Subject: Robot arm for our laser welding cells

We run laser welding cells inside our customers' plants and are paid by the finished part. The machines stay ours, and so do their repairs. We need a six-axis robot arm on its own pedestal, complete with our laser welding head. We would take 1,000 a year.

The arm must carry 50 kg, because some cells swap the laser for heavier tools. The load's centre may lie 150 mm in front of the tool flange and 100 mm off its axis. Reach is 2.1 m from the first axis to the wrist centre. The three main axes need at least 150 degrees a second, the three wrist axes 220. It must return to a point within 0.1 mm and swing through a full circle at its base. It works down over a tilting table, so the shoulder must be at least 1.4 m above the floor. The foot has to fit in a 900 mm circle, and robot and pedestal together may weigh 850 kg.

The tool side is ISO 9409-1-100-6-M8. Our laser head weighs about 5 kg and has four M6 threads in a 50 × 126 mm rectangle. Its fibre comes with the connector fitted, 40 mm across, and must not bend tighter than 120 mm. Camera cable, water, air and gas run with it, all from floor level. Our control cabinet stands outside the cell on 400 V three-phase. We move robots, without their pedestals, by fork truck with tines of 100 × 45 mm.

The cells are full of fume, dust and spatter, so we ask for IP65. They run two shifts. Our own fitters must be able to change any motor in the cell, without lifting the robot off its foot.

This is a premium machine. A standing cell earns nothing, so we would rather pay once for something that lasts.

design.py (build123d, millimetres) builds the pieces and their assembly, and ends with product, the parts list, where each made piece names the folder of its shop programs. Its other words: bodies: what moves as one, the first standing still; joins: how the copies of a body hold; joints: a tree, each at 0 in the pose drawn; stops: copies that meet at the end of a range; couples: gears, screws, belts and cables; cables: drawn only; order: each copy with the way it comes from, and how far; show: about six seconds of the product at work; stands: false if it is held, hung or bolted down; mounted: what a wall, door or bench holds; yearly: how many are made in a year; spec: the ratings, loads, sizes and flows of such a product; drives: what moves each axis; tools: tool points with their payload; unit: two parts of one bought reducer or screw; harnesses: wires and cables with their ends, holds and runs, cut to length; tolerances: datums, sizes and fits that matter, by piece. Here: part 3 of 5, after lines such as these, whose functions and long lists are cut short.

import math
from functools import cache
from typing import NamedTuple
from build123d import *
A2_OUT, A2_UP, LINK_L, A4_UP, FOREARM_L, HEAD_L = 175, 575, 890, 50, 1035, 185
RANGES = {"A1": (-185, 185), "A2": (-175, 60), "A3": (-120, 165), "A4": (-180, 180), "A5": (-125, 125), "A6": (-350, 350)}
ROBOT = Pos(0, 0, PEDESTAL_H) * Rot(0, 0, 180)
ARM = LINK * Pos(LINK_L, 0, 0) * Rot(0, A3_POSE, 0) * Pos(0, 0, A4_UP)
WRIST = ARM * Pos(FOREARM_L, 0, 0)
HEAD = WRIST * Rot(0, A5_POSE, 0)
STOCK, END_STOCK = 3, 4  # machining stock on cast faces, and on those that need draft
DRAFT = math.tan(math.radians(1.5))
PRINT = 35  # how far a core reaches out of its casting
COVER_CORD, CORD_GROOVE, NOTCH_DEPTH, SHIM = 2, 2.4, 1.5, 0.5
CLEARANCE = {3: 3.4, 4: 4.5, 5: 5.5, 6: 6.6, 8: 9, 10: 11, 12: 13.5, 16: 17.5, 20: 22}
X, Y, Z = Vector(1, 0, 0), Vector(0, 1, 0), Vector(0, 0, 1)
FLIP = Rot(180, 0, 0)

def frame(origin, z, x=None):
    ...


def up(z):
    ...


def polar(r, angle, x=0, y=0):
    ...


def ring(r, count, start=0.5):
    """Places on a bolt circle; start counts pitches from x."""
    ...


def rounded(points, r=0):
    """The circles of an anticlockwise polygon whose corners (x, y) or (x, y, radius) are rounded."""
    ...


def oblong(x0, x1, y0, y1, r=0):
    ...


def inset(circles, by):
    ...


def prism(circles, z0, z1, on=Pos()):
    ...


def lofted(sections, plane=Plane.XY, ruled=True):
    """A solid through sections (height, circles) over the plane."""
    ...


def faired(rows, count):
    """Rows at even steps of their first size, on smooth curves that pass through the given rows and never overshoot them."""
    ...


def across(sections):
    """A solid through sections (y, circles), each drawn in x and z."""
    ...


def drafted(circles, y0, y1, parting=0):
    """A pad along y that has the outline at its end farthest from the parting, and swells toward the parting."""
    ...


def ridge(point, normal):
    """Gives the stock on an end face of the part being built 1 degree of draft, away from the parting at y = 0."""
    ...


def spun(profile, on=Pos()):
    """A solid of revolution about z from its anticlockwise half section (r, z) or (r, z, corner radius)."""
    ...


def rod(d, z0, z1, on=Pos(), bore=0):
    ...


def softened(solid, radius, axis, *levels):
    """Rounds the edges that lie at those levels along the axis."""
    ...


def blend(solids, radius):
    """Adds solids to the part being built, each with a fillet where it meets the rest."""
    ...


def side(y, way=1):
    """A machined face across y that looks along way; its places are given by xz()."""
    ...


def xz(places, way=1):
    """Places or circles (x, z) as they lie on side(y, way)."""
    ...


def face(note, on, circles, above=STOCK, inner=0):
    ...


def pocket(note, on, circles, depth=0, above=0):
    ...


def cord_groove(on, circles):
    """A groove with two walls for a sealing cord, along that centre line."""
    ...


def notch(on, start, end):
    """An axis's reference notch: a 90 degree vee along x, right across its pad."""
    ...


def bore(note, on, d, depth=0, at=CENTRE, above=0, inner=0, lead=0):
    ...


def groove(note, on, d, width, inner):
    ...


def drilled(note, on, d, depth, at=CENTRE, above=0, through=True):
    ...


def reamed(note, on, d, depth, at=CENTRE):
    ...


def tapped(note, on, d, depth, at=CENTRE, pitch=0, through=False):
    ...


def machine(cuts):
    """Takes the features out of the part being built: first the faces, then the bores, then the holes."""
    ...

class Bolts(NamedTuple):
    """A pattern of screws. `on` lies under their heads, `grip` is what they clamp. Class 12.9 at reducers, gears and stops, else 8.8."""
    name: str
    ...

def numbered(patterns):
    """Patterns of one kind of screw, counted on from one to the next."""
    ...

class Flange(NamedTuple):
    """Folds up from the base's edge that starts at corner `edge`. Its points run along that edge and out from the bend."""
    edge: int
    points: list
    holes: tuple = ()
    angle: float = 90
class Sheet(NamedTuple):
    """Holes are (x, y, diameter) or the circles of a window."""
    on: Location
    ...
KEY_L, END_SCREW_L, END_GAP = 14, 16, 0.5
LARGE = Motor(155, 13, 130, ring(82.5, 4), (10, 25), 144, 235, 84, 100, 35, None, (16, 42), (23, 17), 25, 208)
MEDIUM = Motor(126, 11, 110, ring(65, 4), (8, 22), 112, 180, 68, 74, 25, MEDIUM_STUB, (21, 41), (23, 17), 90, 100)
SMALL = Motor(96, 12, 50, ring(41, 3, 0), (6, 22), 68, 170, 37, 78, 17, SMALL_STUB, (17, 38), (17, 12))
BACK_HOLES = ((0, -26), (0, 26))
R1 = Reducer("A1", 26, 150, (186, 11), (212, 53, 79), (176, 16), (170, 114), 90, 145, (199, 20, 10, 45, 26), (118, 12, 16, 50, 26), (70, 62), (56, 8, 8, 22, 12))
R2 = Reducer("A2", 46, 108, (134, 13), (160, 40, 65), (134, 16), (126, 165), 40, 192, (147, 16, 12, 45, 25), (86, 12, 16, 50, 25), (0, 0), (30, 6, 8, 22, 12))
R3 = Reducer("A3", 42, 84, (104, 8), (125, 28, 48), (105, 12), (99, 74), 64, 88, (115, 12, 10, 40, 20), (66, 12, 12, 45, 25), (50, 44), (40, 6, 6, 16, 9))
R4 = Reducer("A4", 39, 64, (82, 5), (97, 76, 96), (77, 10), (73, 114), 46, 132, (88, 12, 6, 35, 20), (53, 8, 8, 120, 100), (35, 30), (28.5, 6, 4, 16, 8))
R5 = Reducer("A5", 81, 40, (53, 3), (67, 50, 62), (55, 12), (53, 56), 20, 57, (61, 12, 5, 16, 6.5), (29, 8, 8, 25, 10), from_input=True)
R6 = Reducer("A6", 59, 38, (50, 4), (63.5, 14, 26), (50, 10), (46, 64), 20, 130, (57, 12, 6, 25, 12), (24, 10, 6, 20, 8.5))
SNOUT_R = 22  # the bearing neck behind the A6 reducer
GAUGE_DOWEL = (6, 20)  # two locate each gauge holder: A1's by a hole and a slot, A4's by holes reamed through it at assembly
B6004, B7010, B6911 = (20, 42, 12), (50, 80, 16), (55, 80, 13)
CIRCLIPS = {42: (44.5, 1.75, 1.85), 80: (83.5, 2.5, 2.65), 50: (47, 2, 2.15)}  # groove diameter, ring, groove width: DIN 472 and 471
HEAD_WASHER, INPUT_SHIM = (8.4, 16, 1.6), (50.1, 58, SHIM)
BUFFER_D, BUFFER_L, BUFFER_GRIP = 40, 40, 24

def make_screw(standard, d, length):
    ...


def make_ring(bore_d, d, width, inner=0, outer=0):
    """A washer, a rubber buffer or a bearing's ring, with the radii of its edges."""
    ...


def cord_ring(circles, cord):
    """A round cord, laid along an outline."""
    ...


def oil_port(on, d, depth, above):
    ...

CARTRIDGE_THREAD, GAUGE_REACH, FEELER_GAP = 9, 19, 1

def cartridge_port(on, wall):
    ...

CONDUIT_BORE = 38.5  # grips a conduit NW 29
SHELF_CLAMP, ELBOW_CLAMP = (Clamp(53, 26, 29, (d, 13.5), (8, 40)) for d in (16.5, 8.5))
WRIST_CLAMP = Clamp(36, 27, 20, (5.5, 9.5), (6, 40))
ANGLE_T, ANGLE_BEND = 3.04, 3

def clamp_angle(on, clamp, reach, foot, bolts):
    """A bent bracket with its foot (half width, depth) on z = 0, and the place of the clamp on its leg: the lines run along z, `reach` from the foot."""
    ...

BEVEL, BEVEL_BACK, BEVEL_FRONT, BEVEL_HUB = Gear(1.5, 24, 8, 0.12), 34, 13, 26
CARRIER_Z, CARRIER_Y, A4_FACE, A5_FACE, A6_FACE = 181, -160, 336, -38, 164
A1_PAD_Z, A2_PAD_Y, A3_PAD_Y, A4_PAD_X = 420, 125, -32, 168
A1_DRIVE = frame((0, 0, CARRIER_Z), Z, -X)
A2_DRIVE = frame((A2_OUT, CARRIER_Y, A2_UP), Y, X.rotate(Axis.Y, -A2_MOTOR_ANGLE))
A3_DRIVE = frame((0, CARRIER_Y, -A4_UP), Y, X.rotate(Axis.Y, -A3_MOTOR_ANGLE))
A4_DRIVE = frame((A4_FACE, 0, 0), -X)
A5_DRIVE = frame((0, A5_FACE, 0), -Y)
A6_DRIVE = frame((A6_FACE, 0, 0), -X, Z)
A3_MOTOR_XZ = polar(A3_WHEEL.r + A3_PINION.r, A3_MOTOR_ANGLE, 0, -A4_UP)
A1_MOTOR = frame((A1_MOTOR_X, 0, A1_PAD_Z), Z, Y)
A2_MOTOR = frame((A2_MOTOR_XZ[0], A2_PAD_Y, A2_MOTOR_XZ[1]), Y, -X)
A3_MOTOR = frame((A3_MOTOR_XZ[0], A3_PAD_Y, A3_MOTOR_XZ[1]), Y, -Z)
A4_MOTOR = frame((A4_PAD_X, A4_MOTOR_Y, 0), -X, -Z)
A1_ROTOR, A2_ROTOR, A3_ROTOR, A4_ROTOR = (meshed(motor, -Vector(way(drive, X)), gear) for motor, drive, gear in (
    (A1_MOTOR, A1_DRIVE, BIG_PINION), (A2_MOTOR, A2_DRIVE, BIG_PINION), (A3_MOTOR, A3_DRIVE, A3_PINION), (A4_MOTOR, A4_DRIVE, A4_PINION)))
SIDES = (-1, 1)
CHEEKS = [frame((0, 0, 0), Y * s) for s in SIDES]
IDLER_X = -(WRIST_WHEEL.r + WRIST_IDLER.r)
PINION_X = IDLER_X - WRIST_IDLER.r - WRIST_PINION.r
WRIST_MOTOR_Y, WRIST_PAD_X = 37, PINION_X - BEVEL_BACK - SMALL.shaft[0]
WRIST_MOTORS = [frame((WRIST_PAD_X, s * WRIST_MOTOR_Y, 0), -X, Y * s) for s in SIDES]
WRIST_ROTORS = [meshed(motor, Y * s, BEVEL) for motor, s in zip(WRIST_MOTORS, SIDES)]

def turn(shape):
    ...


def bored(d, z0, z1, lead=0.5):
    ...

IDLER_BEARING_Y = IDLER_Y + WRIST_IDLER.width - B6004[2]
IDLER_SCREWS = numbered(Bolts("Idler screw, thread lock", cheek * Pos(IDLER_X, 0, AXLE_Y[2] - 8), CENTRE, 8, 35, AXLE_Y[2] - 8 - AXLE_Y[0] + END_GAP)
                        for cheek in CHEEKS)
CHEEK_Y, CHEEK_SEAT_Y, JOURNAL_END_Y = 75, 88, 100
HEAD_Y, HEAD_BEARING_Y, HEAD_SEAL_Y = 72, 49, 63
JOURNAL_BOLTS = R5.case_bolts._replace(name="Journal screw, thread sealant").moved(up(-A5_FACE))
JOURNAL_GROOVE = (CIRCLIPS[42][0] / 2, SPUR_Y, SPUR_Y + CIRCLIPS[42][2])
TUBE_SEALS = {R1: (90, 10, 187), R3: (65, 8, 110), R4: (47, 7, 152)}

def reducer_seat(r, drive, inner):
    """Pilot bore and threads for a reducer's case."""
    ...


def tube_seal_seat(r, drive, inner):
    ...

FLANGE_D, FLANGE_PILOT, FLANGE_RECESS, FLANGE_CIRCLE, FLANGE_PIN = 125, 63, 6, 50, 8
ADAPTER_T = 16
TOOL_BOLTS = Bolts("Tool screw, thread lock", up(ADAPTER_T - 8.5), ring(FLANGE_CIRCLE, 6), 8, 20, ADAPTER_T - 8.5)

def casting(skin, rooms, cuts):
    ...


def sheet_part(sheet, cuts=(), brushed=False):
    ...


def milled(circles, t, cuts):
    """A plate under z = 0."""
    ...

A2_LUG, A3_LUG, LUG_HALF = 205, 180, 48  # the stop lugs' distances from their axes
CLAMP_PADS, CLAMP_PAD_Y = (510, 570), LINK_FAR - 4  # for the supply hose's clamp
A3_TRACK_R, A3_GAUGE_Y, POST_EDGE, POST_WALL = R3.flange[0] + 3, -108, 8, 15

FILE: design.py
# ---------------------------------------------------------------- arm housing and its cover
SEAM_X, ARM_NEAR, ARM_FAR, ARM_TOP, ARM_BOTTOM, ARM_WALL = 57, 157, -88, 78, -190, 9
PLATE_Y, PLATE_T, ELBOW_Y, RING_X = -40, 13, CARRIER_Y + R3.flange[2], A4_FACE - R4.flange[2]
# x; far side, near side, bottom, top; where the lower facet starts (y) and ends (z), and the upper one starts (z) and ends (y); corner radius
ARM_ROWS = [(SEAM_X, ARM_FAR, ARM_NEAR, ARM_BOTTOM, ARM_TOP, 110, -155, -8, 72, 20), (120, ARM_FAR, 145, -158, ARM_TOP, 92, -114, -4, 68, 28),
            (180, ARM_FAR, 120, -115, 80, 64, -68, 20, 60, 42), (230, -86, 91, -90, 89, 42, -38, 38, 42, 66)]
ARM_PLATE = rounded([(SEAM_X + 8, ARM_BOTTOM + 2, 5), (SEAM_X + 8, ARM_TOP - 1, 5), (-206, 54, 20), (-170, ARM_BOTTOM + 1, 20)])
# Two gussets under the cover lead the forearm's side loads from the top and bottom walls into the A3 ring
ARM_GUSSETS = [(60, 5), (-172, 0)]  # z of the root, and degrees that it falls toward the rear, with the cover's roof
ARM_GUSSET_T, ARM_GUSSET_L, ARM_GUSSET_TIP_Y, ARM_GUSSET_FILLET = 12, 105, 48, 3
ARM_HEEL_L, ARM_HEEL_Y = 60, 60
A3_PAD = oblong(*(c + s * 65 for c in A3_MOTOR_XZ for s in SIDES), 12)
A3_BUFFERS = [polar(A3_LUG, end - 180 + s * 23.5, 0, -A4_UP) for end, s in zip(RANGES["A3"], SIDES)]
A3_BUFFER_BOLTS = Bolts("A3 buffer screw", side(ELBOW_Y - BUFFER_GRIP, -1), xz(A3_BUFFERS, -1), 16, 60, BUFFER_GRIP)
A3_TRACK = frame((0, A3_GAUGE_Y, -A4_UP - A3_TRACK_R), -Z, Y)
A4_GAUGE_X, A4_TRACK_R, A4_HOLDER_T = 345, 92, 9.53
A4_GAUGE = Pos(A4_GAUGE_X, 0, A4_TRACK_R + GAUGE_REACH)
A4_HOLDER_Z = A4_TRACK_R + GAUGE_REACH - A4_HOLDER_T
A4_FOOT_X, A4_FOOT_HALF = (209, 237), 42  # the holder's foot, and the pad under it
A4_GAUGE_BOLTS = Bolts("A4 gauge screw, thread lock", up(A4_GAUGE.position.Z), tuple((sum(A4_FOOT_X) / 2, s * 11) for s in SIDES), 6, 20, A4_HOLDER_T)
A4_DOWELS = tuple((A4_FOOT_X[0] + 9, s * (A4_FOOT_HALF - 9)) for s in SIDES)
A4_HOLDER = Sheet(up(A4_HOLDER_Z), A4_HOLDER_T, [(x, s * y, 5) for s in SIDES for x, y in (
    (A4_FOOT_X[0], A4_FOOT_HALF), (A4_FOOT_X[1], A4_FOOT_HALF), (A4_GAUGE_X + 11, 9))[::-s]])
A4_HOLDER_CUTS = [A4_GAUGE_BOLTS.holes(), cartridge_port(A4_GAUGE, A4_HOLDER_T),
                  reamed("dowel holes H7", A4_GAUGE_BOLTS.on, GAUGE_DOWEL[0], A4_HOLDER_T + 1, A4_DOWELS)]
A3_BOLTS, A4_BOLTS = MEDIUM.bolts("A3 motor screw").moved(A3_MOTOR), SMALL.bolts("A4 motor screw").moved(A4_MOTOR)
A4_EARS = ring(29.5, 3, 0)
COVER_WALL, COVER_GAP = 5, 1.5
COVER_LUGS = [(22, 55, 71), (28, -16, 146), (28, -79, 146), (28, -139, 146)]  # x, z, and y of the cover's boss over the lug
LUG_RELIEF = 0.3  # the cover seats on its rim alone: the lugs stop this far short of it, so that their screws draw the rim's open end down
COVER_RIM = [(-112, 53), (-160, 49), (-191, 14), (-186, -22), (-181, -56), (-176, -90), (-171, -126), (-165, -160), (-146, -179), (-116, -180)]
COVER_RIM_BOLTS, *COVER_SIDE_BOLTS = numbered([Bolts("Cover screw", side(PLATE_Y - 6, -1), xz(COVER_RIM, -1), 6, 16, 6),
                                               *(Bolts("Cover screw", side(y + 5), xz([(x, z)]), 6, 16, 5 + LUG_RELIEF) for x, z, y in COVER_LUGS)])
POST_TOP, FRONT_POSTS, REAR_POST = 107, [(190, -18), (190, 18)], (-58, -78)
# The harnesses are clamped on the axes at the ends of their ways along A3 and A4: on an angle that stands on a post, and on a boss. Both
ARM_POST, ARM_POST_Y, ELBOW_CLAMP_Y = ((0, 39), (0, 57)), 72, 98  # the post's screws, down from A3
ARM_POST_ON = frame((0, ARM_POST_Y, -A4_UP), Y)
ELBOW_ANGLE_BOLTS = Bolts("Elbow angle screw, thread lock", ARM_POST_ON * up(ANGLE_T), ARM_POST, 6, 16, ANGLE_T)
ELBOW_ANGLE, ELBOW_CLAMP_ON = clamp_angle(ARM_POST_ON, ELBOW_CLAMP, ELBOW_CLAMP_Y - ARM_POST_Y, (ELBOW_CLAMP.length / 2, 47), ELBOW_ANGLE_BOLTS)
ELBOW_CLAMP_BOLTS = ELBOW_CLAMP.bolts("Twin clamp", ELBOW_CLAMP_ON)._replace(on=ELBOW_CLAMP_ON * up(-ANGLE_T) * FLIP, first=2)  # from below: the A4 motor lies over it
REAR_CLAMP_X, REAR_CLAMP_Y, REAR_BOSS_R = -95, -WRIST_CLAMP.height / 2, 15
REAR_CLAMP_ON = frame((REAR_CLAMP_X, REAR_CLAMP_Y, 0), Y, Z)
REAR_CLAMP_BOLTS = WRIST_CLAMP.bolts("Wrist clamp", REAR_CLAMP_ON)
SCOOP_CENTRE, SCOOP_R = (416, 211, -393), 400  # the shallow hollow along the lower near edge
A3_PLUG, A4_PLUG = frame((10, -72, ARM_TOP - 6), Z), frame((206, ARM_FAR + 4, 22), -Y)
A3_DRAIN, A4_DRAIN = frame((0, -72, -175), -Z), frame((198, -12, -100), -Z)


def arm_section(row, wall=0):
    _, far, near, bottom, top, y0, z0, z1, y1, r = row
    fall = lambda y: abs(y) * 1.5 * DRAFT
    return inset(rounded([(far, bottom + fall(far), r + 8), (0, bottom, 120), (y0, bottom + fall(y0)), (near, z0), (near, z1), (y1, top - fall(y1)), (0, top, 120),
                          (far, top - fall(far), r + 8)], r), wall)


def arm_gusset(z, fall):
    root, r = (SEAM_X + ARM_GUSSET_T, z), ARM_GUSSET_T / 2
    return across([(y, [(*polar(length, 180 + fall, *root), half), (*root, half)]) for y, length, half in ((PLATE_Y - 2, ARM_GUSSET_L, r), (ARM_GUSSET_TIP_Y, r - 1, r - 1))])


def arm_heel(z):
    """What the core leaves out behind a gusset."""
    r, out = ARM_GUSSET_T / 2 + ARM_GUSSET_FILLET + 1, math.copysign(1, z)
    corners = [(SEAM_X - r, z), (SEAM_X + r, z), (SEAM_X + ARM_HEEL_L, z + 2 * r * out), (SEAM_X - r, z + 3 * r * out)][::int(out)]
    return softened(across([(y, [(*p, r) for p in corners]) for y in (ARM_FAR, ARM_HEEL_Y)]), 5, Y, ARM_HEEL_Y)


@cache
def arm_housing_skin():
    with BuildPart() as part:
        add(lofted([(row[0], arm_section(row)) for row in faired(ARM_ROWS, 7)], Plane.YZ, False))
        with Locations(SCOOP_CENTRE):
            Sphere(SCOOP_R, mode=Mode.SUBTRACT)
        add(spun([(0, -22), (R4.flange[0] - 6, -22), (R4.flange[0], -15, 7), (R4.flange[0], END_STOCK + 1), (0, END_STOCK + 1)], A4_DRIVE * R4.seat))
        ridge((RING_X + END_STOCK, 0, 0), X)
        add(drafted(ARM_PLATE, PLATE_Y - PLATE_T, PLATE_Y))
        blend([arm_gusset(*gusset) for gusset in ARM_GUSSETS], ARM_GUSSET_FILLET)
        add([drafted(circles, y, PLATE_Y - 2) for circles, y in (([(0, -A4_UP, R3.flange[0])], ELBOW_Y - STOCK), ([(*A3_MOTOR_XZ, 44)], -97))])
        add([drafted(A3_PAD, PLATE_Y - 4, A3_PAD_Y + STOCK, PLATE_Y), drafted([(0, -A4_UP, 42)], PLATE_Y - 4, PLATE_Y + 2.5, PLATE_Y),
             drafted([(x, -A4_UP - down, 8) for x, down in ARM_POST], PLATE_Y - 4, ARM_POST_Y + 2, PLATE_Y),
             drafted([(REAR_CLAMP_X, 0, REAR_BOSS_R)], PLATE_Y - 4, REAR_CLAMP_Y + 2, PLATE_Y)])
        add(drafted(oblong(-13, 13, -A4_UP - A3_TRACK_R - 2, -A4_UP - R3.flange[0] + 8, 3), ELBOW_Y - STOCK + 1, PLATE_Y - 6))
        add(drafted(oblong(FRONT_POSTS[0][0], A4_FOOT_X[1], 66, A4_HOLDER_Z + 2, 3), -A4_FOOT_HALF, A4_FOOT_HALF))
        blend([drafted([(*place, 16) for place in A3_BUFFERS], ELBOW_Y - STOCK, -50)], 5)
        add(drafted(oblong(FRONT_POSTS[0][0] - 12, FRONT_POSTS[0][0] + 12, 50, POST_TOP + 2, 4), -38, 38))
        blend([drafted(oblong(REAR_POST[0] - 14, REAR_POST[0] + 14, 40, POST_TOP + 2, 4), REAR_POST[1] - 16, PLATE_Y - 2)], 5)
    return part.part


@cache
def cover_lugs():
    """Tongues that reach out of the housing's mouth, under the cover."""
    return [drafted([(x, z, 7), (SEAM_X + 8, z, 7.2)], y - 14, y + 2) for x, z, y in COVER_LUGS]

@cache
def arm_housing_rooms():
    """The motor room, and the oil chambers of A3 and A4."""
    rows = [(SEAM_X - 4, *ARM_ROWS[0][1:]), *ARM_ROWS[1:]]
    screw_bosses = [rod(29, 0, 52, frame((x, ELBOW_Y, z), Y)) for x, z in A3_BUFFERS]
    with BuildPart() as room:
        add(lofted([(row[0], arm_section(row, ARM_WALL + 1)) for row in faired(rows, 7)], Plane.YZ, False))
        split(bisect_by=Plane.YZ.offset(A4_PAD_X + 2), keep=Keep.BOTTOM)
        add([rod(2 * R3.flange[0] - 2, 0, PLATE_Y - CARRIER_Y, A3_DRIVE), rod(62, -8, STOCK, A4_MOTOR), *(rod(38, -8, STOCK, A4_MOTOR * Pos(*p)) for p in A4_EARS)],
            mode=Mode.SUBTRACT)
        add(drafted(oblong(0, SEAM_X + 12, ARM_BOTTOM, ARM_TOP, 5), ARM_FAR, PLATE_Y - 1), mode=Mode.SUBTRACT)
        add([drafted(oblong(SEAM_X - 9, SEAM_X + 22, z - 9, z + 9, 5), y - 15, ARM_NEAR) for _, z, y in COVER_LUGS], mode=Mode.SUBTRACT)
        add(screw_bosses, mode=Mode.SUBTRACT)
        add([arm_heel(z) for z, _ in ARM_GUSSETS], mode=Mode.SUBTRACT)
    with BuildPart() as elbow:
        roof = TUBE_SEALS[R3][2] - 2
        add(spun([(0, R3.flange[2] - PRINT), (R3.tail[0] + 1.5, R3.flange[2] - PRINT), (R3.tail[0] + 2.5, R3.tail[1] + 4, 5),
                  (R3.flange[0] - 11, R3.tail[1] + 12, 6), (R3.flange[0] - 11, roof, 8), (0, roof)], A3_DRIVE))
        add(spun([(0, -53), (30, -53, 5), (31, -17), (0, -17)], A3_MOTOR))
    with BuildPart() as neck:
        roof = TUBE_SEALS[R4][2] - 2
        add(spun([(0, R4.flange[2] - PRINT), (R4.tail[0] + 1.5, R4.flange[2] - PRINT), (R4.tail[0] + 2, R4.tail[1] + 4), (R4.tail[0] - 8, roof, 6), (0, roof)],
                 A4_DRIVE))
        add(spun([(0, -50), (23, -50, 4), (23, -16), (0, -16)], A4_MOTOR))
        add(lofted([(row[0], arm_section(row, ARM_WALL + 4)) for row in faired(ARM_ROWS, 21) if A4_PAD_X + 18 < row[0] < RING_X - 24][::3], Plane.YZ))
        add(screw_bosses, mode=Mode.SUBTRACT)
    return [room.part, elbow.part, neck.part]


ARM_CUTS = [
    face("A3 case face", A3_DRIVE * R3.seat, [(0, 0, R3.flange[0] + 7)], inner=2 * R3.tail[0]),
    *reducer_seat(R3, A3_DRIVE, 2 * R3.tail[0] + 2), *tube_seal_seat(R3, A3_DRIVE, 0),
    pocket("buffer seats", side(ELBOW_Y, -1), [(*place, 24) for place in A3_BUFFERS], above=STOCK),
    A3_BUFFER_BOLTS.taps(), pocket("gauge track", A3_TRACK, oblong(-16, 14, -24, 24, 10), above=4), notch(A3_TRACK, -8, 10),
    *oil_port(A3_DRAIN, 10, 13, 8), *oil_port(A4_DRAIN, 10, 11, 12),
    pocket("gauge holder pad", up(A4_HOLDER_Z), oblong(A4_FOOT_X[0] - 4, A4_FOOT_X[1] + 11, -A4_FOOT_HALF - 12, A4_FOOT_HALF + 12, 10), above=4),
    A4_GAUGE_BOLTS.taps(), reamed("dowel holes H7", up(A4_HOLDER_Z), GAUGE_DOWEL[0], GAUGE_DOWEL[1] - 9, A4_DOWELS),
    COVER_RIM_BOLTS.seats(PLATE_T - 6 + 1, 12.5), COVER_RIM_BOLTS.holes(), *oil_port(A4_PLUG, 10, 12, 8),
    pocket("A3 motor pad", side(A3_PAD_Y), xz(inset(A3_PAD, -1)), above=STOCK),
    *MEDIUM.seat("A3 motor", A3_MOTOR), bore("A3 pinion passage", A3_MOTOR * up(-4), 54, 14), A3_BOLTS.taps(),
    pocket("angle seat", ARM_POST_ON, [(*p, 12) for p in ARM_POST], above=2), ELBOW_ANGLE_BOLTS.taps(),
    bore("clamp seat", REAR_CLAMP_ON, 2 * REAR_BOSS_R + 4, above=2), REAR_CLAMP_BOLTS.taps(),
    *(cut for bolts in COVER_SIDE_BOLTS for cut in (bore("cover lug", bolts.on * up(-bolts.grip), 24, at=bolts.at, above=2 + LUG_RELIEF), bolts.taps(through=14))),
    face("A4 case face", A4_DRIVE * R4.seat, [(0, 0, R4.flange[0] + 1)], END_STOCK, 2 * R4.tail[0]),
    *reducer_seat(R4, A4_DRIVE, 2 * R4.tail[0] + 2), *tube_seal_seat(R4, A4_DRIVE, 0),
    bore("A4 motor pad", A4_MOTOR, 40, at=(*A4_EARS, *ring(15, 3)), above=60), *SMALL.seat("A4 motor", A4_MOTOR),
    bore("A4 pinion passage", A4_MOTOR * up(-4), 42, 13, above=4 + STOCK),
    *(pocket("carrier post", up(POST_TOP), shape, above=5)
      for shape in (oblong(FRONT_POSTS[0][0] - 16, FRONT_POSTS[0][0] + 16, -48, 48, 10),
                    oblong(REAR_POST[0] - 20, REAR_POST[0] + 20, REAR_POST[1] - 24, PLATE_Y + 6, 10))),
    tapped("carrier threads", up(POST_TOP), 8, 20, [*FRONT_POSTS, REAR_POST]), *oil_port(A3_PLUG, 10, 24, 8),
]


def make_arm_housing():
    with BuildPart() as part:
        add(arm_housing_skin())
        add(arm_housing_rooms(), mode=Mode.SUBTRACT)
        add(cover_lugs())
        machine([*ARM_CUTS, A4_BOLTS.taps()])
    return part.part


def make_a4_gauge_holder():
    return sheet_part(A4_HOLDER, A4_HOLDER_CUTS)


def make_elbow_angle():
    return sheet_part(ELBOW_ANGLE)


# The cover's facets, each a point and its outward normal: near, top, upper, bottom, lower, rear, rear corner.
COVER_FACETS = [((SEAM_X, ARM_NEAR, 0), (0, 1, 0)), ((SEAM_X, PLATE_Y, ARM_TOP), (-0.088, 0.026, 1)), ((SEAM_X, ARM_NEAR, -8), (-0.06, 0.98, 1)),
                ((SEAM_X, PLATE_Y, ARM_BOTTOM), (0, 0.026, -1)), ((SEAM_X, ARM_NEAR, -155), (-0.02, 0.66, -1)), ((-207, PLATE_Y, 54), (-1, 0.03, -0.148)),
                ((-160, ARM_NEAR, -80), (-1, 0.8, -0.148))]
COVER_SLOTS = [[(x, -174, 3), (x - 40, -160, 3)] for x in (-22, -68, -114)]


def cover_body(wall, radius):
    with BuildPart() as part:
        with Locations((-80, 40, -50)):
            Box(400, 300, 400)
        for origin, normal in COVER_FACETS:
            split(bisect_by=Plane(origin, z_dir=normal).offset(-wall), keep=Keep.BOTTOM)
        fillet([e for e in part.edges() if e.center().X < 119 and e.center().Y > -109], radius)
    return part.part


@cache
def arm_cover_skin():
    outside = cover_body(0, 18)
    with BuildPart() as part:
        add(outside)
        add(cover_body(COVER_WALL, 13), mode=Mode.SUBTRACT)
        bosses = [across([(PLATE_Y - STOCK, [(x, z, 9)]), (PLATE_Y + 20, [(x, z, 8)]), (PLATE_Y + 44, [(x + 0.05 * (x + 70), z + 0.055 * (z + 65), 2)])])
                  for x, z in COVER_RIM]
        bosses += [across([(y, [(x, z, 9)]), (y + 34, [(x, z, 11)])]) for x, z, y in COVER_LUGS]
        add([clip & boss for clip in [cover_body(COVER_WALL / 2, 15)] for boss in bosses])
        add([across([(100, inset(slot, -1.5)), (ARM_NEAR, slot)]) for slot in COVER_SLOTS], mode=Mode.SUBTRACT)
        add(drafted(oblong(-300, SEAM_X - COVER_GAP - 4, -300, 200, 5), PLATE_Y - STOCK, ARM_NEAR + 5, PLATE_Y - STOCK), mode=Mode.INTERSECT)
    return part.part


COVER_CUTS = [face("rim", side(PLATE_Y, -1), oblong(-212, SEAM_X + 2, ARM_BOTTOM - 4, ARM_TOP + 4, 3)), COVER_RIM_BOLTS.taps(),
              *(cut for bolts in COVER_SIDE_BOLTS for cut in (bolts.seats(ARM_NEAR - 151 if bolts.on.position.Y > 100 else 24, 14), bolts.holes()))]


def make_arm_cover():
    return casting(arm_cover_skin(), [], COVER_CUTS)


# ---------------------------------------------------------------- forearm
FOREARM_BACK, WRIST_BACK = A4_FACE - 3, -256
FOREARM_FRONT = FOREARM_L + WRIST_BACK
FOREARM_RIM, JOINT_Y, JOINT_Z = (R4.body[0], 355), 98, 84
FOREARM_ROWS = [(350, 71, 70), (450, 73, 72), (600, 83, 77), (680, 85, 76), (730, 91, 78), (762, 97, 83), (FOREARM_FRONT + END_STOCK + 1, JOINT_Y, JOINT_Z)]  # x, half width and half height
FOREARM_BORE = [(FOREARM_BACK - PRINT, 40, 39), (362, 40, 39), (385, 62, 61), (450, 65, 64), (580, 74, 67), (640, 74, 57), (FOREARM_FRONT + PRINT, 74, 57)]
JOINT_PLACES = tuple((sy * y, sz * z) for y, z in ((76, 37), (33, 68)) for sy in SIDES for sz in SIDES)
JOINT_BOLTS = Bolts("Wrist screw", frame((FOREARM_FRONT - 16, 0, 0), -X), JOINT_PLACES, 8, 30, 16)
JOINT_PINS, JOINT_PIN = [(0, 71), (0, -71)], (8, 20)
JOINT_FACE, JOINT_OUTLINE = frame((FOREARM_FRONT, 0, 0), X), oblong(-JOINT_Y - 2, JOINT_Y + 2, -JOINT_Z - 2, JOINT_Z + 2, 40)
A4_TRACK = A4_GAUGE * up(-GAUGE_REACH)


def oval(rows, ruled=False):
    return Solid.make_loft([Plane.YZ.offset(x) * Wire.make_ellipse(y, z) for x, y, z in rows], ruled)


@cache
def forearm_skin():
    r, end = FOREARM_RIM
    with BuildPart() as part:
        add(oval(faired(FOREARM_ROWS, 13)))
        blend([spun([(0, FOREARM_BACK - END_STOCK - 1), (r, FOREARM_BACK - END_STOCK - 1), (r, end - 3, 3), (r - 16, end + 8), (0, end + 8)], frame((0, 0, 0), X))],
              8)
        ridge((FOREARM_BACK - END_STOCK, 0, 0), -X)
        ridge((FOREARM_FRONT + END_STOCK, 0, 0), X)
        add(drafted(oblong(A4_GAUGE_X - 8, A4_GAUGE_X + 6, r - 6, A4_TRACK_R + 2, 2), -9, 9))
    return part.part


@cache
def forearm_rooms():
    return [oval(FOREARM_BORE, True)]


def pocket_side(y, z):
    return Y * math.copysign(1, y) if abs(y) > abs(z) else Z * math.copysign(1, z)


def screw_pocket(y, z):
    """An open pocket behind a wrist screw, milled from the nearest side."""
    out = pocket_side(y, z)
    centre = Vector(0, y, z) - out * 7.5
    return pocket("screw pocket", frame(centre, out, X), oblong(640, FOREARM_FRONT - JOINT_BOLTS.grip, -10, 10, 5), above=26)


FOREARM_CUTS = [
    face("A4 face", frame((FOREARM_BACK, 0, 0), -X), [(0, 0, FOREARM_RIM[0] + 1)], END_STOCK, 76),
    bore("A4 carrier pilot H7", frame((FOREARM_BACK, 0, 0), -X), 2 * R4.carrier, A4_FACE - FOREARM_BACK, inner=76, lead=0.8), R4.output_bolts.moved(A4_DRIVE).taps(),
    face("wrist face", JOINT_FACE, JOINT_OUTLINE, END_STOCK), JOINT_BOLTS.back_holes(), reamed("dowel hole H7", JOINT_FACE, JOINT_PIN[0], 11, JOINT_PINS[:1]),
    pocket("dowel slot", JOINT_FACE, [(0, JOINT_PINS[1][1] + s, JOINT_PIN[0] / 2 + 0.01) for s in SIDES], 11),
    *(screw_pocket(y, z) for y, z in JOINT_PLACES), bore("gauge track", A4_TRACK, 28, above=3), notch(A4_TRACK, -11, 9),
]


def make_forearm():
    return casting(forearm_skin(), forearm_rooms(), FOREARM_CUTS)


# ---------------------------------------------------------------- wrist
CHEEK = [(0, 0, 87), (-167, 0, 77)]
RIM_Y, CHEEK_FLOOR, CHEEK_RIM, LID_FLANGE = 108, 90, 16, 6
CHEEK_CORD = inset(CHEEK, CHEEK_RIM - 3.4)
THROAT_ANGLE, THROAT_GAP = 128, 77
WRIST_ROWS = [(WRIST_BACK - END_STOCK - 1, JOINT_Y, JOINT_Z), (-232, JOINT_Y, JOINT_Z), (-195, 94, 81), (-150, 86, 72)]
WRIST_SCREW_PLACES = tuple(p for s in SIDES for p in [polar(80, s * 22), polar(80, s * 66), *((x, s * (80 + x * 10 / 167)) for x in (-30, -84, -138)),
                                                      polar(70, s * 112, -167), polar(70, s * 158, -167)])
WRIST_COVER_BOLTS = Bolts("Wrist cover screw", up(RIM_Y + LID_FLANGE), WRIST_SCREW_PLACES, 5, 16, LID_FLANGE)
WRIST_MOTOR_BOLTS = numbered(SMALL.bolts("Wrist motor screw").moved(motor) for motor in WRIST_MOTORS)
WRIST_FACE = frame((WRIST_BACK, 0, 0), -X)
MOTOR_RECESS = rounded([(88, -9), (88, 9), (58, 33), (24, 46), (-24, 46), (-58, 33), (-88, 9), (-88, -9), (-58, -33), (-24, -46), (24, -46), (58, -33)], 10)
WRIST_PLUGS = [turned * Pos(-200, s * 34, 72) for turned in (Pos(), FLIP) for s in SIDES]  # a filler and a drain for each side
A5_GAUGE_X, A5_TRACK_Y = 99, -HEAD_Y - 1
A5_TRACK = frame((A5_GAUGE_X, A5_TRACK_Y, 0), -Y)
A5_GAUGE = A5_TRACK * up(GAUGE_REACH)
# An angle on the two motors' backs clamps their leads on A4, so that its twist ends before the plugs
MOTOR_BACKS, FRONT_CLAMP_REACH = frame((WRIST_PAD_X - SMALL.length, 0, 0), -X), 150
WRIST_ANGLE_BOLTS = Bolts("Wrist angle screw, thread lock", MOTOR_BACKS * up(ANGLE_T), tuple((s * WRIST_MOTOR_Y, BACK_HOLES[1][1]) for s in SIDES), 5, 10, ANGLE_T)
WRIST_ANGLE, FRONT_CLAMP_ON = clamp_angle(MOTOR_BACKS, WRIST_CLAMP, FRONT_CLAMP_REACH, (WRIST_MOTOR_Y + 8, 18), WRIST_ANGLE_BOLTS)
FRONT_CLAMP_BOLTS = WRIST_CLAMP.bolts("Wrist clamp", FRONT_CLAMP_ON)._replace(first=2)


def make_wrist_angle():
    return sheet_part(WRIST_ANGLE)


def throat():
    """What the head sweeps between the cheeks, in x and z."""
    a = math.radians(THROAT_ANGLE)
    edge = lambda z: -THROAT_GAP / math.sin(a) + z / math.tan(a)
    return rounded([(edge(0), 0, 40), (edge(120), -120), (125, -120), (125, 120), (edge(120), 120)], 6)


@cache
def wrist_housing_skin():
    with BuildPart() as part:
        add(drafted(CHEEK, -RIM_Y - STOCK, RIM_Y + STOCK))
        blend([oval(faired(WRIST_ROWS, 6))], 8)
        ridge((WRIST_BACK - END_STOCK, 0, 0), -X)
        add(drafted([(CHEEK[0][2] - 18, 0, 17), (A5_GAUGE_X, 0, 10)], A5_GAUGE.position.Y - 2, 0))
        add([across([(s * CHEEK_FLOOR, inset(CHEEK, CHEEK_RIM + 1)), (s * (RIM_Y + STOCK + 1), inset(CHEEK, CHEEK_RIM))]) for s in SIDES], mode=Mode.SUBTRACT)
        blend([spun([(0, CHEEK_FLOOR - 2), (r + 1, CHEEK_FLOOR - 2), (r, top), (0, top)], cheek * Pos(x, 0))
               for cheek in CHEEKS for x, r, top in ((PINION_X, 28, JOURNAL_END_Y + 2), (IDLER_X, 14.5, IDLER_BEARING_Y + 2))], 3)
    return part.part


@cache
def wrist_housing_rooms():
    """The fork's gap, and the bevel chambers of A5 and A6."""
    rooms = [across([(-CHEEK_Y, throat()), (0, [(x + 2 * (x > 0), z * (1 + 2 / 120), r) for x, z, r in throat()]), (CHEEK_Y, throat())])]
    for s, motor, cheek in zip(SIDES, WRIST_MOTORS, CHEEKS):
        with BuildPart() as room:
            add(softened(prism(rounded([(WRIST_PAD_X + 15, -58), (-156, -58), (-118, 0, 30), (-156, 58), (WRIST_PAD_X + 15, 58)], 12), 5, 64, cheek), 5, Y, s * 5,
                         s * 64))
            add([rod(27, -19, 0, motor * Pos(*p)) for p in SMALL.screws[1:]], mode=Mode.SUBTRACT)
            add([rod(38, -20, 18 + PRINT, motor), spun([(0, 55), (17, 55), (15.5, RIM_Y + 20), (0, RIM_Y + 20)], cheek * Pos(PINION_X, 0))])
        rooms.append(room.part)
    return rooms


def cheek_cuts(cheek, idler_screw):
    shaft, boss = cheek * Pos(PINION_X, 0), JOURNAL_END_Y
    back = WRIST_MOTOR_Y + BEVEL_BACK
    return [face("cover face", cheek * up(RIM_Y), inset(CHEEK, -1)), cord_groove(cheek * up(RIM_Y), CHEEK_CORD),
            WRIST_COVER_BOLTS.moved(cheek).taps(),
            bore("flange seat", cheek * up(CHEEK_SEAT_Y), 2 * R5.flange[0] + 2, above=STOCK, inner=0),
            bore("A5 pilot H7", cheek * up(CHEEK_SEAT_Y), 2 * R5.pilot[0], CHEEK_SEAT_Y - CHEEK_Y + 1, lead=0.8),
            JOURNAL_BOLTS.moved(cheek).taps(through=CHEEK_SEAT_Y - CHEEK_Y),
            bore("bearing boss", shaft * up(boss), 58, above=2, inner=30), bore("bearing seat H7", shaft * up(boss), B6004[1], boss - back, inner=30, lead=0.5),
            bore("bevel passage", shaft * up(back), 39, 8, inner=30),
            groove("circlip groove", shaft * up(JOURNAL_GROOVE[2]), CIRCLIPS[42][0], CIRCLIPS[42][2], B6004[1]),
            bore("idler boss", cheek * Pos(IDLER_X, 0, IDLER_BEARING_Y), 32, above=2),
            bore("idler axle seat H7", cheek * Pos(IDLER_X, 0, IDLER_BEARING_Y), B6004[0], 8 + END_GAP, lead=0.5), idler_screw.taps()]


WRIST_CUTS = [
    *(cut for cheek, screw in zip(CHEEKS, IDLER_SCREWS) for cut in cheek_cuts(cheek, screw)),
    face("forearm face", WRIST_FACE, JOINT_OUTLINE, END_STOCK), pocket("motor recess", WRIST_FACE, MOTOR_RECESS, WRIST_PAD_X - WRIST_BACK),
    *(cut for motor in WRIST_MOTORS for cut in SMALL.seat("motor", motor, 36)), *(bore("bevel passage", motor * up(-4), 42, 12, inner=36) for motor in WRIST_MOTORS),
    *(bolts.taps() for bolts in WRIST_MOTOR_BOLTS), JOINT_BOLTS.moved(Pos(-FOREARM_L, 0, 0)).taps(),
    reamed("dowel holes H7", WRIST_FACE, JOINT_PIN[0], 11, JOINT_PINS),
    *(cut for plug in WRIST_PLUGS for cut in oil_port(plug, 10, 15, 10)),
    bore("gauge cartridge seat", A5_GAUGE, 22, above=2), cartridge_port(A5_GAUGE, -A5_GAUGE.position.Y - CHEEK_Y),
]


def make_wrist_housing():
    return casting(wrist_housing_skin(), wrist_housing_rooms(), WRIST_CUTS)


DOME = [(0, 12.5), (6, 17), (11.5, 31), (15, 53), (16, 72)]  # height over the flange, inset from its edge
WRIST_COVER_CUTS = [face("sealing face", up(RIM_Y) * FLIP, inset(CHEEK, -1), 2), WRIST_COVER_BOLTS.seats(2, 10), WRIST_COVER_BOLTS.holes()]


@cache
def wrist_cover_skin():
    top = RIM_Y + LID_FLANGE + 1.5
    with BuildPart() as part:
        add(softened(lofted([(RIM_Y - 2, CHEEK), (top, inset(CHEEK, 0.3))]), 1.2, Z, top))
        add(lofted([(RIM_Y + LID_FLANGE + h, inset(CHEEK, by)) for h, by in DOME], ruled=False))
    return part.part


def wrist_cover_rooms():
    return [lofted([(RIM_Y - 2, inset(CHEEK, CHEEK_RIM)), *((RIM_Y + LID_FLANGE - 4.5 + h, inset(CHEEK, by + 2)) for h, by in DOME[1:])], ruled=False)]


@cache
def make_wrist_cover():
    return casting(wrist_cover_skin(), wrist_cover_rooms(), WRIST_COVER_CUTS)


@cache
def make_wrist_cover_seal():
    return cord_ring(CHEEK_CORD, COVER_CORD)


HUB_R, NOSE_R, NOSE_STEP, NOSE_END = 74, 72, 104, 176
HEAD_WALL_Y, A5_CASE_GAP = A5_FACE + 12, 1  # the head runs this far clear of the A5 reducer's case
A5_PILOT_L = R5.body[1] - A5_CASE_GAP
HEAD_BEARING_SEAT = B6911[1] - 0.05  # P7, for the outer ring of a 6911 with C3 clearance, which is pressed in through the seal's seat
HEAD_SEATS = A5_DRIVE * R5.output_bolts.on * up(-HEAD_WASHER[2])  # sunk, so that the A6 bevel passes the screws' heads on its way in
HEAD_PLUGS = [turned * Pos(86, 0, 65) for turned in (Pos(), FLIP)]


@cache
def head_skin():
    with BuildPart() as part:
        add(spun([(0, -HEAD_Y - 2), (HUB_R - 2, -HEAD_Y - 2, 4), (HUB_R, 0, 400), (HUB_R - 2, HEAD_Y + 2, 4), (0, HEAD_Y + 2)], CHEEKS[1]))
        blend([spun([(0, 0), (64, 0), (66, 70, 40), (NOSE_R - 4, NOSE_STEP - 3, 2), (NOSE_R, NOSE_STEP, 2), (NOSE_R, 163, 6),
                     (NOSE_R - 4, NOSE_END + END_STOCK + 1), (0, NOSE_END + END_STOCK + 1)], frame((0, 0, 0), X))], 8)
        ridge((NOSE_END + END_STOCK, 0, 0), X)
        add(drafted([(A5_GAUGE_X, 0, 8)], A5_TRACK_Y - 2, -60))
        add(across([(-HEAD_Y - 3, [(0, 0, 57.5)]), (A5_FACE - 5, [(0, 0, 56)])]), mode=Mode.SUBTRACT)
    return part.part


@cache
def head_rooms():
    with BuildPart() as room:
        add(spun([(0, HEAD_WALL_Y + 2), (58, HEAD_WALL_Y + 2, 8), (58, HEAD_BEARING_Y - 6, 12), (35, HEAD_BEARING_Y - 6), (33.5, HEAD_Y + PRINT),
                  (0, HEAD_Y + PRINT)], CHEEKS[1]))
        add(softened(prism(rounded([(HEAD_WALL_Y + 2, -42, 6), (16, -48), (42, -20), (42, 20), (16, 48), (HEAD_WALL_Y + 2, 42, 6)], 20), 24, 84, Plane.YZ.location),
                     4, X, 84))
        add(spun([(0, 30), (SNOUT_R + 2, 30), (SNOUT_R + 2, 68), (R6.tail[0] + 2, 78, 6), (R6.tail[0] + 2, NOSE_END + PRINT), (0, NOSE_END + PRINT)],
                 frame((0, 0, 0), X)))
    return [room.part]


HEAD_CUTS = [
    *(face("hub face", cheek * up(HEAD_Y), [(0, 0, HUB_R)], 2, inner) for cheek, inner in zip(CHEEKS, (108, 64))),
    bore("A5 carrier pilot H7", A5_DRIVE * up(A5_PILOT_L), 2 * R5.carrier, A5_PILOT_L, above=STOCK, lead=0.3),
    bore("A5 case clearance", A5_DRIVE * up(A5_PILOT_L), 2 * R5.body[0] + 4, above=STOCK),
    R5.output_bolts.moved(A5_DRIVE).back_holes(2),
    bore("seal seat H8", side(HEAD_Y), B6911[1], HEAD_Y - HEAD_SEAL_Y, inner=64, lead=0.8),
    bore("bearing seat P7", side(HEAD_SEAL_Y), HEAD_BEARING_SEAT, HEAD_SEAL_Y - HEAD_BEARING_Y, inner=64),
    bore("screw passage", side(HEAD_BEARING_Y), 76, 7, inner=64),
    bore("washer seats", HEAD_SEATS, HEAD_WASHER[1] + 1, at=R5.output_bolts.at, above=HEAD_WALL_Y + 2 - HEAD_SEATS.position.Y),
    bore("gauge track", A5_TRACK, 20, above=2), notch(A5_TRACK, -10, 6),
    face("nose", frame((NOSE_END, 0, 0), X), [(0, 0, NOSE_R)], END_STOCK, 92),
    bore("flange recess", frame((NOSE_END, 0, 0), X), FLANGE_D + 3, NOSE_END - A6_FACE + R6.flange[2], inner=94, lead=0.5),
    *reducer_seat(R6, A6_DRIVE, 94), *(cut for plug in HEAD_PLUGS for cut in oil_port(plug, 10, 20, 6)),
    drilled("A6 zero mark", frame((NOSE_END, 0, FLANGE_D / 2 + 3.8), X), 2, 0.5, through=False),
]


def make_head():
    return casting(head_skin(), head_rooms(), HEAD_CUTS)


# ---------------------------------------------------------------- tool bracket and laser head
# The tool's frame stands on the flange: z out of it, x toward the laser head.
ADAPTER_END, GUSSET_T, GUSSET_L = 160, 16, 50
UPRIGHT_T, UPRIGHT_Z, UPRIGHT_HALF = 18, (-43, 116), 40
CENTRING_RING = ([(31, -5), (31.48, -4.5), (31.48, 0), (31.52, 0.5), (31.52, 4.5), (31, 5)], bored(45, -5, 5))
UPRIGHT_ON = frame((ADAPTER_END + UPRIGHT_T, 0, 0), X, Z)
UPRIGHT_BOLTS = Bolts("Upright screw", UPRIGHT_ON * up(-7), ((ADAPTER_T / 2, -28), (ADAPTER_T / 2, 28), (ADAPTER_T + 14, 0)), 6, 25, UPRIGHT_T - 7)
GUSSET_BOLT = Bolts("Gusset screw", up(7) * FLIP, ((ADAPTER_END - 28, 0),), 6, 20, ADAPTER_T - 7)
LASER_BOLTS = Bolts("Laser head screw", UPRIGHT_ON * up(-UPRIGHT_T) * FLIP, tuple((z, y) for z in (-28, 98) for y in (-25, 25)), 6, 30, UPRIGHT_T)
ADAPTER_ON, GUSSET_ON = up(ADAPTER_T), frame((0, -GUSSET_T / 2, 0), -Y)
ADAPTER = [(ADAPTER_END - 1, 1 - UPRIGHT_HALF, 1), (ADAPTER_END - 1, UPRIGHT_HALF - 1, 1), (0, 0, FLANGE_D / 2 - 1)]
UPRIGHT = oblong(*UPRIGHT_Z, -UPRIGHT_HALF, UPRIGHT_HALF, 5)
GUSSET = rounded([(ADAPTER_END - GUSSET_L, ADAPTER_T), (ADAPTER_END, ADAPTER_T), (ADAPTER_END, ADAPTER_T + GUSSET_L), (ADAPTER_END - 6, ADAPTER_T + GUSSET_L),
                  (ADAPTER_END - GUSSET_L, ADAPTER_T + 6)])
ADAPTER_CUTS = [cut._replace(on=ADAPTER_ON.inverse() * cut.on) for cut in (
    TOOL_BOLTS.seats(ADAPTER_T - TOOL_BOLTS.grip), TOOL_BOLTS.holes(), bore("centring ring seat H7", FLIP, FLANGE_PILOT, 5.5, lead=0.5),
    reamed("pin hole H7", FLIP, FLANGE_PIN, 8, [(FLANGE_CIRCLE, 0)]),
    GUSSET_BOLT.seats(7, 11), GUSSET_BOLT.holes(), UPRIGHT_BOLTS._replace(at=UPRIGHT_BOLTS.at[:2]).taps())]
UPRIGHT_CUTS = [cut._replace(on=UPRIGHT_ON.inverse() * cut.on) for cut in (UPRIGHT_BOLTS.seats(7, 11), UPRIGHT_BOLTS.holes(), LASER_BOLTS.back_holes())]
GUSSET_CUTS = [cut._replace(on=GUSSET_ON.inverse() * cut.on) for cut in (GUSSET_BOLT.taps(), UPRIGHT_BOLTS._replace(at=UPRIGHT_BOLTS.at[2:]).taps())]
BEAM_X, CAMERA_X = 241, 310
FIBRE_END, CAMERA_TOP, LASER_TOP, NOZZLE_Z, TIP_Z = -447, -324, -206, 205, 250
BEAM = Pos(BEAM_X, 0, 0)
LASER_HALF, LASER_SEAMS, LASER_SCREWS = 40, (-170, 40), ((14, -192), (-6, 29), (-6, 51), (2, 62), (22, 62))  # the housing's joints, and its screws from the beam
WATER_PORTS, AIR_PORT = [(BEAM_X - 50, 22 + 7 * s, UPRIGHT_Z[0]) for s in SIDES], (BEAM_X - 39, 14, 190)


def make_adapter_plate():
    return milled(ADAPTER, ADAPTER_T, ADAPTER_CUTS)


def make_upright():
    return milled(UPRIGHT, UPRIGHT_T, UPRIGHT_CUTS)


def make_gusset():
    return milled(GUSSET, GUSSET_T, GUSSET_CUTS)


def make_centring_ring():
    with BuildPart() as part:
        turn(CENTRING_RING)
    return part.part


def make_laser_head():
    """Collimator and focusing optics, with the mounting block, the cross jet, the hoses' fittings and the camera's port."""
    housing = oblong(BEAM_X - 36, BEAM_X + 36, -LASER_HALF, LASER_HALF, 6)
    with BuildPart() as part:
        add(prism(housing, LASER_TOP, 69))
        add([prism(inset(housing, -1), z - 0.5, z + 0.5) - prism(inset(housing, 0.8), z - 0.5, z + 0.5) for z in LASER_SEAMS], mode=Mode.SUBTRACT)
        add([make_screw("ISO4762", 4, 4).moved(frame((BEAM_X + x, -LASER_HALF, z), -Y)) for x, z in LASER_SCREWS])
        add(prism(oblong(ADAPTER_END + UPRIGHT_T, BEAM_X - 34, -34, 34, 3), *UPRIGHT_Z))
        add([rod(52, 69, 120, BEAM), prism(oblong(BEAM_X - 31, BEAM_X + 27, -32, 32, 10), 120, 190), rod(46, 190, NOZZLE_Z, BEAM)])
        add(prism(oblong(BEAM_X - 48, BEAM_X - 30, -14, 14, 4), 160, NOZZLE_Z + 8))
        add([rod(12, 0, 16, on) for on in (*(Pos(*p) * FLIP for p in WATER_PORTS), frame(AIR_PORT, Y))])
        add([rod(24, BEAM_X, CAMERA_X, frame((0, 0, LASER_TOP + 22), X)), rod(28, LASER_TOP - 2, LASER_TOP + 38, Pos(CAMERA_X, 0, 0))])
        machine([LASER_BOLTS.taps()])
    return part.part


def make_laser_nozzle():
    with BuildPart() as part:
        add(spun([(15, NOZZLE_Z), (18, NOZZLE_Z), (18, NOZZLE_Z + 14), (5, TIP_Z), (3, TIP_Z)], BEAM))
    return part.part


def make_fibre_plug():
    """The water-cooled fibre connector in its receiver, with the bend guard."""
    steps = [(24, 0), (24, 14), (15, 16), (15, 44), (19, 45), (19, 72), (13, 74), (13, 128), (15, 129), (15, 150), (12, 152), (12, 178), (10, 180),
             (8.5, LASER_TOP - FIBRE_END)]
    with BuildPart() as part:
        add(spun([(0, 0), *steps, (0, steps[-1][1])], BEAM * up(LASER_TOP) * FLIP))
    return part.part


def make_camera():
    with BuildPart() as part:
        add(prism(oblong(CAMERA_X - 18, CAMERA_X + 18, -18, 18, 5), CAMERA_TOP, LASER_TOP - 2))
    return part.part


# ---------------------------------------------------------------- dress pack
# The hose slides through the guide; the spring between guide and seat ring draws it back until the stop ring meets the guide:
# The carrier stands on the near side and the hose's fixed end on the far side, so that the fibre turns back on a radius of 120. The width
DRESS_T, DRESS_BEND, DRESS_PLATE_T, DRESS_Y = 4.76, 6, 7.94, 120
CARRIER_HALF, CARRIER_TOP, PLATE_TOP = 50, 165, POST_TOP + DRESS_PLATE_T
CARRIER_FRONT, TAPER_X, CARRIER_TAIL = 376, -192, -352
HOSE_D, HOSE_RIB, HOSE_PITCH, HOSE_BORE, HOSE_Z = 68, 4, 20, 56, 231
HOSE_GRIP = HOSE_D - 0.6  # the bore of the half shells that squeeze the hose
COLLAR_D, COLLAR_L, GUIDE_X, SEAT_X = 126, 40, 362, -84
HOLDER_X, HOLDER_Y, HOLDER_PITCH, RETURN_Y = -18, -80, 22, -88  # the hose's fixed end, clear of the A3 stop lug
# The supply's conduit crosses A3 in a loop, between a clamp on the link arm's far side and one just before the hose's fixed end. The clamps
CLAMP_FOOT, CLAMP_RISE, CLAMP_X, HOSE_RISE = 8, 42, 56, 47
RETURN_Z = PLATE_TOP + HOSE_RISE
CLAMP_ONS = [frame((sum(CLAMP_PADS) / 2, CLAMP_PAD_Y, 0), -Y), Pos(CLAMP_X, RETURN_Y, PLATE_TOP)]
CLAMP_BOLTS = Bolts("Clamp screw", up(CLAMP_FOOT), tuple((x - sum(CLAMP_PADS) / 2, 0) for x in CLAMP_PADS), 8, 20, CLAMP_FOOT)
LINK_CLAMP_BOLTS, ARM_CLAMP_BOLTS = numbered(CLAMP_BOLTS.moved(on) for on in CLAMP_ONS)
DRESS_BOLTS = Bolts("Dress plate screw, thread lock", up(PLATE_TOP), (*FRONT_POSTS, REAR_POST), 8, 25, DRESS_PLATE_T)

GUIDE_ON, HOLDER_ON = frame((GUIDE_X, DRESS_Y, HOSE_Z), X, Z), frame((HOLDER_X, RETURN_Y, RETURN_Z), X, Z)
GUIDE_BOLTS = Bolts("Guide screw", up(CARRIER_TOP - DRESS_T) * FLIP, tuple((GUIDE_X, y - DRESS_Y) for y in (-22, 22)), 6, 16, DRESS_T)
HOLDER_BOLTS = Bolts("Holder screw, thread lock", up(POST_TOP) * FLIP, tuple((HOLDER_X + s * HOLDER_PITCH / 2, -HOLDER_Y) for s in SIDES), 6, 16, DRESS_PLATE_T)
GUIDE_THREADS, HOLDER_THREADS = GUIDE_BOLTS.moved(GUIDE_ON.inverse()).taps(), HOLDER_BOLTS.moved(HOLDER_ON.inverse()).taps()
PLATE_FAR, PLATE_NEAR = RETURN_Y - 10, DRESS_Y + CARRIER_HALF + 6
DRESS_PLATE = Sheet(up(POST_TOP), DRESS_PLATE_T,
                    [(-150, DRESS_Y - CARRIER_HALF - 20, 20), (REAR_POST[0] - 16, PLATE_FAR, 14), (CLAMP_X + 46, PLATE_FAR, 12), (206, -34, 12),
                     (206, PLATE_NEAR, 5), (-150, PLATE_NEAR, 5)],
                    (*((*p, CLEARANCE[8]) for p in DRESS_BOLTS.at), [(-100, DRESS_Y, 34), (156, DRESS_Y, 34)], [(-10, 16, 34), (110, 16, 34)]))
DRESS_PLATE_CUTS = [HOLDER_BOLTS.holes(), ARM_CLAMP_BOLTS.taps(through=DRESS_PLATE_T)]
WEB_HALF, CARRIER_L = CARRIER_HALF - DRESS_T - DRESS_BEND, CARRIER_FRONT - CARRIER_TAIL
LEG_L = CARRIER_TOP - DRESS_T - DRESS_BEND - PLATE_TOP
CARRIER = Sheet(Pos(0, DRESS_Y, CARRIER_TOP) * FLIP, DRESS_T,
                [(CARRIER_TAIL, -WEB_HALF), (CARRIER_FRONT, -WEB_HALF), (CARRIER_FRONT, WEB_HALF), (CARRIER_TAIL, WEB_HALF)],
                tuple((x, y + DRESS_Y, CLEARANCE[6]) for x, y in GUIDE_BOLTS.at),
                (Flange(0, [(0, 6), (TAPER_X - CARRIER_TAIL, LEG_L, 20), (CARRIER_L, LEG_L, 5)]),
                 Flange(2, [(0, LEG_L, 5), (CARRIER_FRONT - TAPER_X, LEG_L, 20), (CARRIER_L, 6)])), DRESS_BEND)
HOSE_TRAVEL = 200  # the loop moves forward by half of this, up to the holder
HOSE_RETURN = [(HOLDER_X - COLLAR_L / 2 - HOSE_TRAVEL / 2, y, z) for y, z in ((RETURN_Y, RETURN_Z), (DRESS_Y, HOSE_Z))]  # the ends of its half circle
HOSE_NOSE = [(GUIDE_X + 52, DRESS_Y, HOSE_Z), (545, 88, 201), (641, 30, 145)]
# Each line's diameter, and its place in the hose; the fibre takes the outside of the bend.
STAR_RIM, STAR_HOLES = 4, {"fibre": (8, 14, -10), "air": (8, -14, -10), "camera": (5, 0, 18), "gas": (6, 0, -20), "water": (15, 0, 3)}
SPRING_D, SPRING_WIRE, SPRING_COILS, SPRING_FREE, SPRING_SEAT = 80, 4.75, 17, 490, 10
SPRING_L = GUIDE_X - SEAT_X - COLLAR_L + 2 * SPRING_SEAT


def make_dress_plate():
    return sheet_part(DRESS_PLATE, DRESS_PLATE_CUTS, brushed=True)


def make_dress_carrier():
    return sheet_part(CARRIER, brushed=True)


@cache
def hose_way():
    rear = Edge.make_tangent_arc(HOSE_RETURN[0], -X, HOSE_RETURN[1])
    nose = Edge.make_spline([Vector(p) for p in HOSE_NOSE], [X, Vector(HOSE_NOSE[-1]) - HOSE_NOSE[-2]])
    return Wire([Edge.make_line((HOLDER_X + 26, RETURN_Y, RETURN_Z), rear @ 0), rear, Edge.make_line(rear @ 1, nose @ 0), nose])


def make_dress_hose():
    """Corrugated conduit, as it lies."""
    length, across_way, outside, inside = hose_way().length, Y, [], []
    ribs = round(length / HOSE_PITCH)
    for share, d in [((k + t) / ribs, HOSE_D - 2 * HOSE_RIB * low) for k in range(ribs) for t, low in ((0, 0), (0.5, 0), (0.75, 1))] + [(1, HOSE_D)]:
        along = hose_way() % share
        across_way = (across_way - along * across_way.dot(along)).normalized()
        plane = Plane(hose_way() @ share, x_dir=across_way, z_dir=along)
        outside.append(Wire.make_circle(d / 2, plane))
        inside += [Wire.make_circle(HOSE_BORE / 2, plane)] * (d < HOSE_D or share in (0, 1))
    skins = [face for wires in (outside, inside) for face in Solid.make_loft(wires, True).faces() if len(face.edges()) > 1]
    with BuildPart() as part:
        add(Solid(Shell([*skins, *(Face(outside[k], [inside[k]]) for k in (0, -1))])).fix())
    return part.part


def collar(d, bore_d, length, way_out):
    """Two half shells round the hose, with a groove round their rim, their latch on x and the spring's seat in one face."""
    add(spun([(bore_d / 2, -length / 2), (d / 2 - 12, -length / 2), (d / 2, -length / 4, 4), (d / 2, length / 4, 4), (d / 2 - 12, length / 2),
              (bore_d / 2, length / 2)]))
    add(rod(d + 1, -3, 3, bore=d - 8), mode=Mode.SUBTRACT)
    add(prism(oblong(d / 2 - 6, d * 0.66, -d / 8, d / 8, 5), -length / 3, length / 3))
    add(rod(SPRING_D + 0.4, *sorted((way_out * (length / 2 - SPRING_SEAT), way_out * length))), mode=Mode.SUBTRACT)


def make_hose_guide():
    with BuildPart() as part:
        collar(COLLAR_D, HOSE_D + 1, COLLAR_L, -1)
        add(prism(oblong(CARRIER_TOP - HOSE_Z, -43, -34, 34, 2), -COLLAR_L / 2 + 1, COLLAR_L / 2 - 1))
        machine([GUIDE_THREADS])
    return part.part


def make_seat_ring():
    with BuildPart() as part:
        collar(COLLAR_D, HOSE_GRIP, COLLAR_L, 1)
    return part.part


def make_stop_ring():
    with BuildPart() as part:
        add(spun([(HOSE_GRIP / 2, 0), (48, 0, 3), (48, 16, 12), (39, 30, 2), (HOSE_GRIP / 2, 30)]))
    return part.part


def make_hose_holder():
    with BuildPart() as part:
        add([rod(HOSE_D + 5, -COLLAR_L / 2, COLLAR_L / 2),
             prism(oblong(PLATE_TOP - RETURN_Z, -20, RETURN_Y - HOLDER_Y - 14, 4, 2), -COLLAR_L / 2 + 1, COLLAR_L / 2 - 1)])
        add(rod(HOSE_GRIP, -COLLAR_L, COLLAR_L), mode=Mode.SUBTRACT)
        machine([HOLDER_THREADS])
    return part.part


@cache
def make_supply_clamp():
    with BuildPart() as part:
        add([prism([(*p, 13) for p in CLAMP_BOLTS.at], 0, CLAMP_FOOT), prism(oblong(-15, 15, -12, 12, 2), CLAMP_FOOT, CLAMP_RISE - CONDUIT_BORE / 2 - 1)])
        add(rod(CONDUIT_BORE + 16, -COLLAR_L / 2, COLLAR_L / 2, frame((0, 0, CLAMP_RISE), X), CONDUIT_BORE))
        machine([CLAMP_BOLTS.holes()])
    return part.part


@cache
def make_cable_star():
    """A rubber plug for an end of the dress hose. The lines are laid in through its slits, and the hose squeezes it onto them."""
    with BuildPart() as part:
        add([rod(HOSE_BORE + 0.8, -14, 0), rod(HOSE_D - 4, 0, STAR_RIM)])
        for d, x, y in STAR_HOLES.values():
            slit = Pos(x, y) * Rot(0, 0, math.degrees(math.atan2(y, x)) if math.hypot(x, y) > d else 45)
            add([rod(d - 0.4, -14, STAR_RIM, slit), prism(oblong(0, HOSE_D, -0.2, 0.2), -14, STAR_RIM, slit)], mode=Mode.SUBTRACT)
    return part.part


def on_hose(share, toward=1):
    along = (hose_way() % share) * toward
    return frame(hose_way() @ share, along, Z.cross(along))


def hose_ends():
    return on_hose(0, -1), on_hose(1)


def make_return_spring():
    return make_ring(SPRING_D - 2 * SPRING_WIRE, SPRING_D, SPRING_L)


# ---------------------------------------------------------------- where the pieces lie
MOTORS = {"Large": (LARGE, [ROBOT * A1_MOTOR, ROBOT * A2_MOTOR]), "Medium": (MEDIUM, [ARM * A3_MOTOR]),
          "Small": (SMALL, [ARM * A4_MOTOR, *(WRIST * on for on in WRIST_MOTORS)])}
LARGE_ONS, MEDIUM_ONS, SMALL_ONS = (ons for _, ons in MOTORS.values())
LARGE_ROTORS, MEDIUM_ROTOR, SMALL_ROTORS = [ROBOT * A1_ROTOR, ROBOT * A2_ROTOR], ARM * A3_ROTOR, [ARM * A4_ROTOR, *(WRIST * on for on in WRIST_ROTORS)]
REDUCERS = (R1, R2, R3, R4, R5, R6)
CASES = dict(zip(REDUCERS, (ROBOT * A1_DRIVE, ROBOT * A2_DRIVE, ARM * A3_DRIVE, ARM * A4_DRIVE, WRIST * A5_DRIVE, HEAD * A6_DRIVE)))
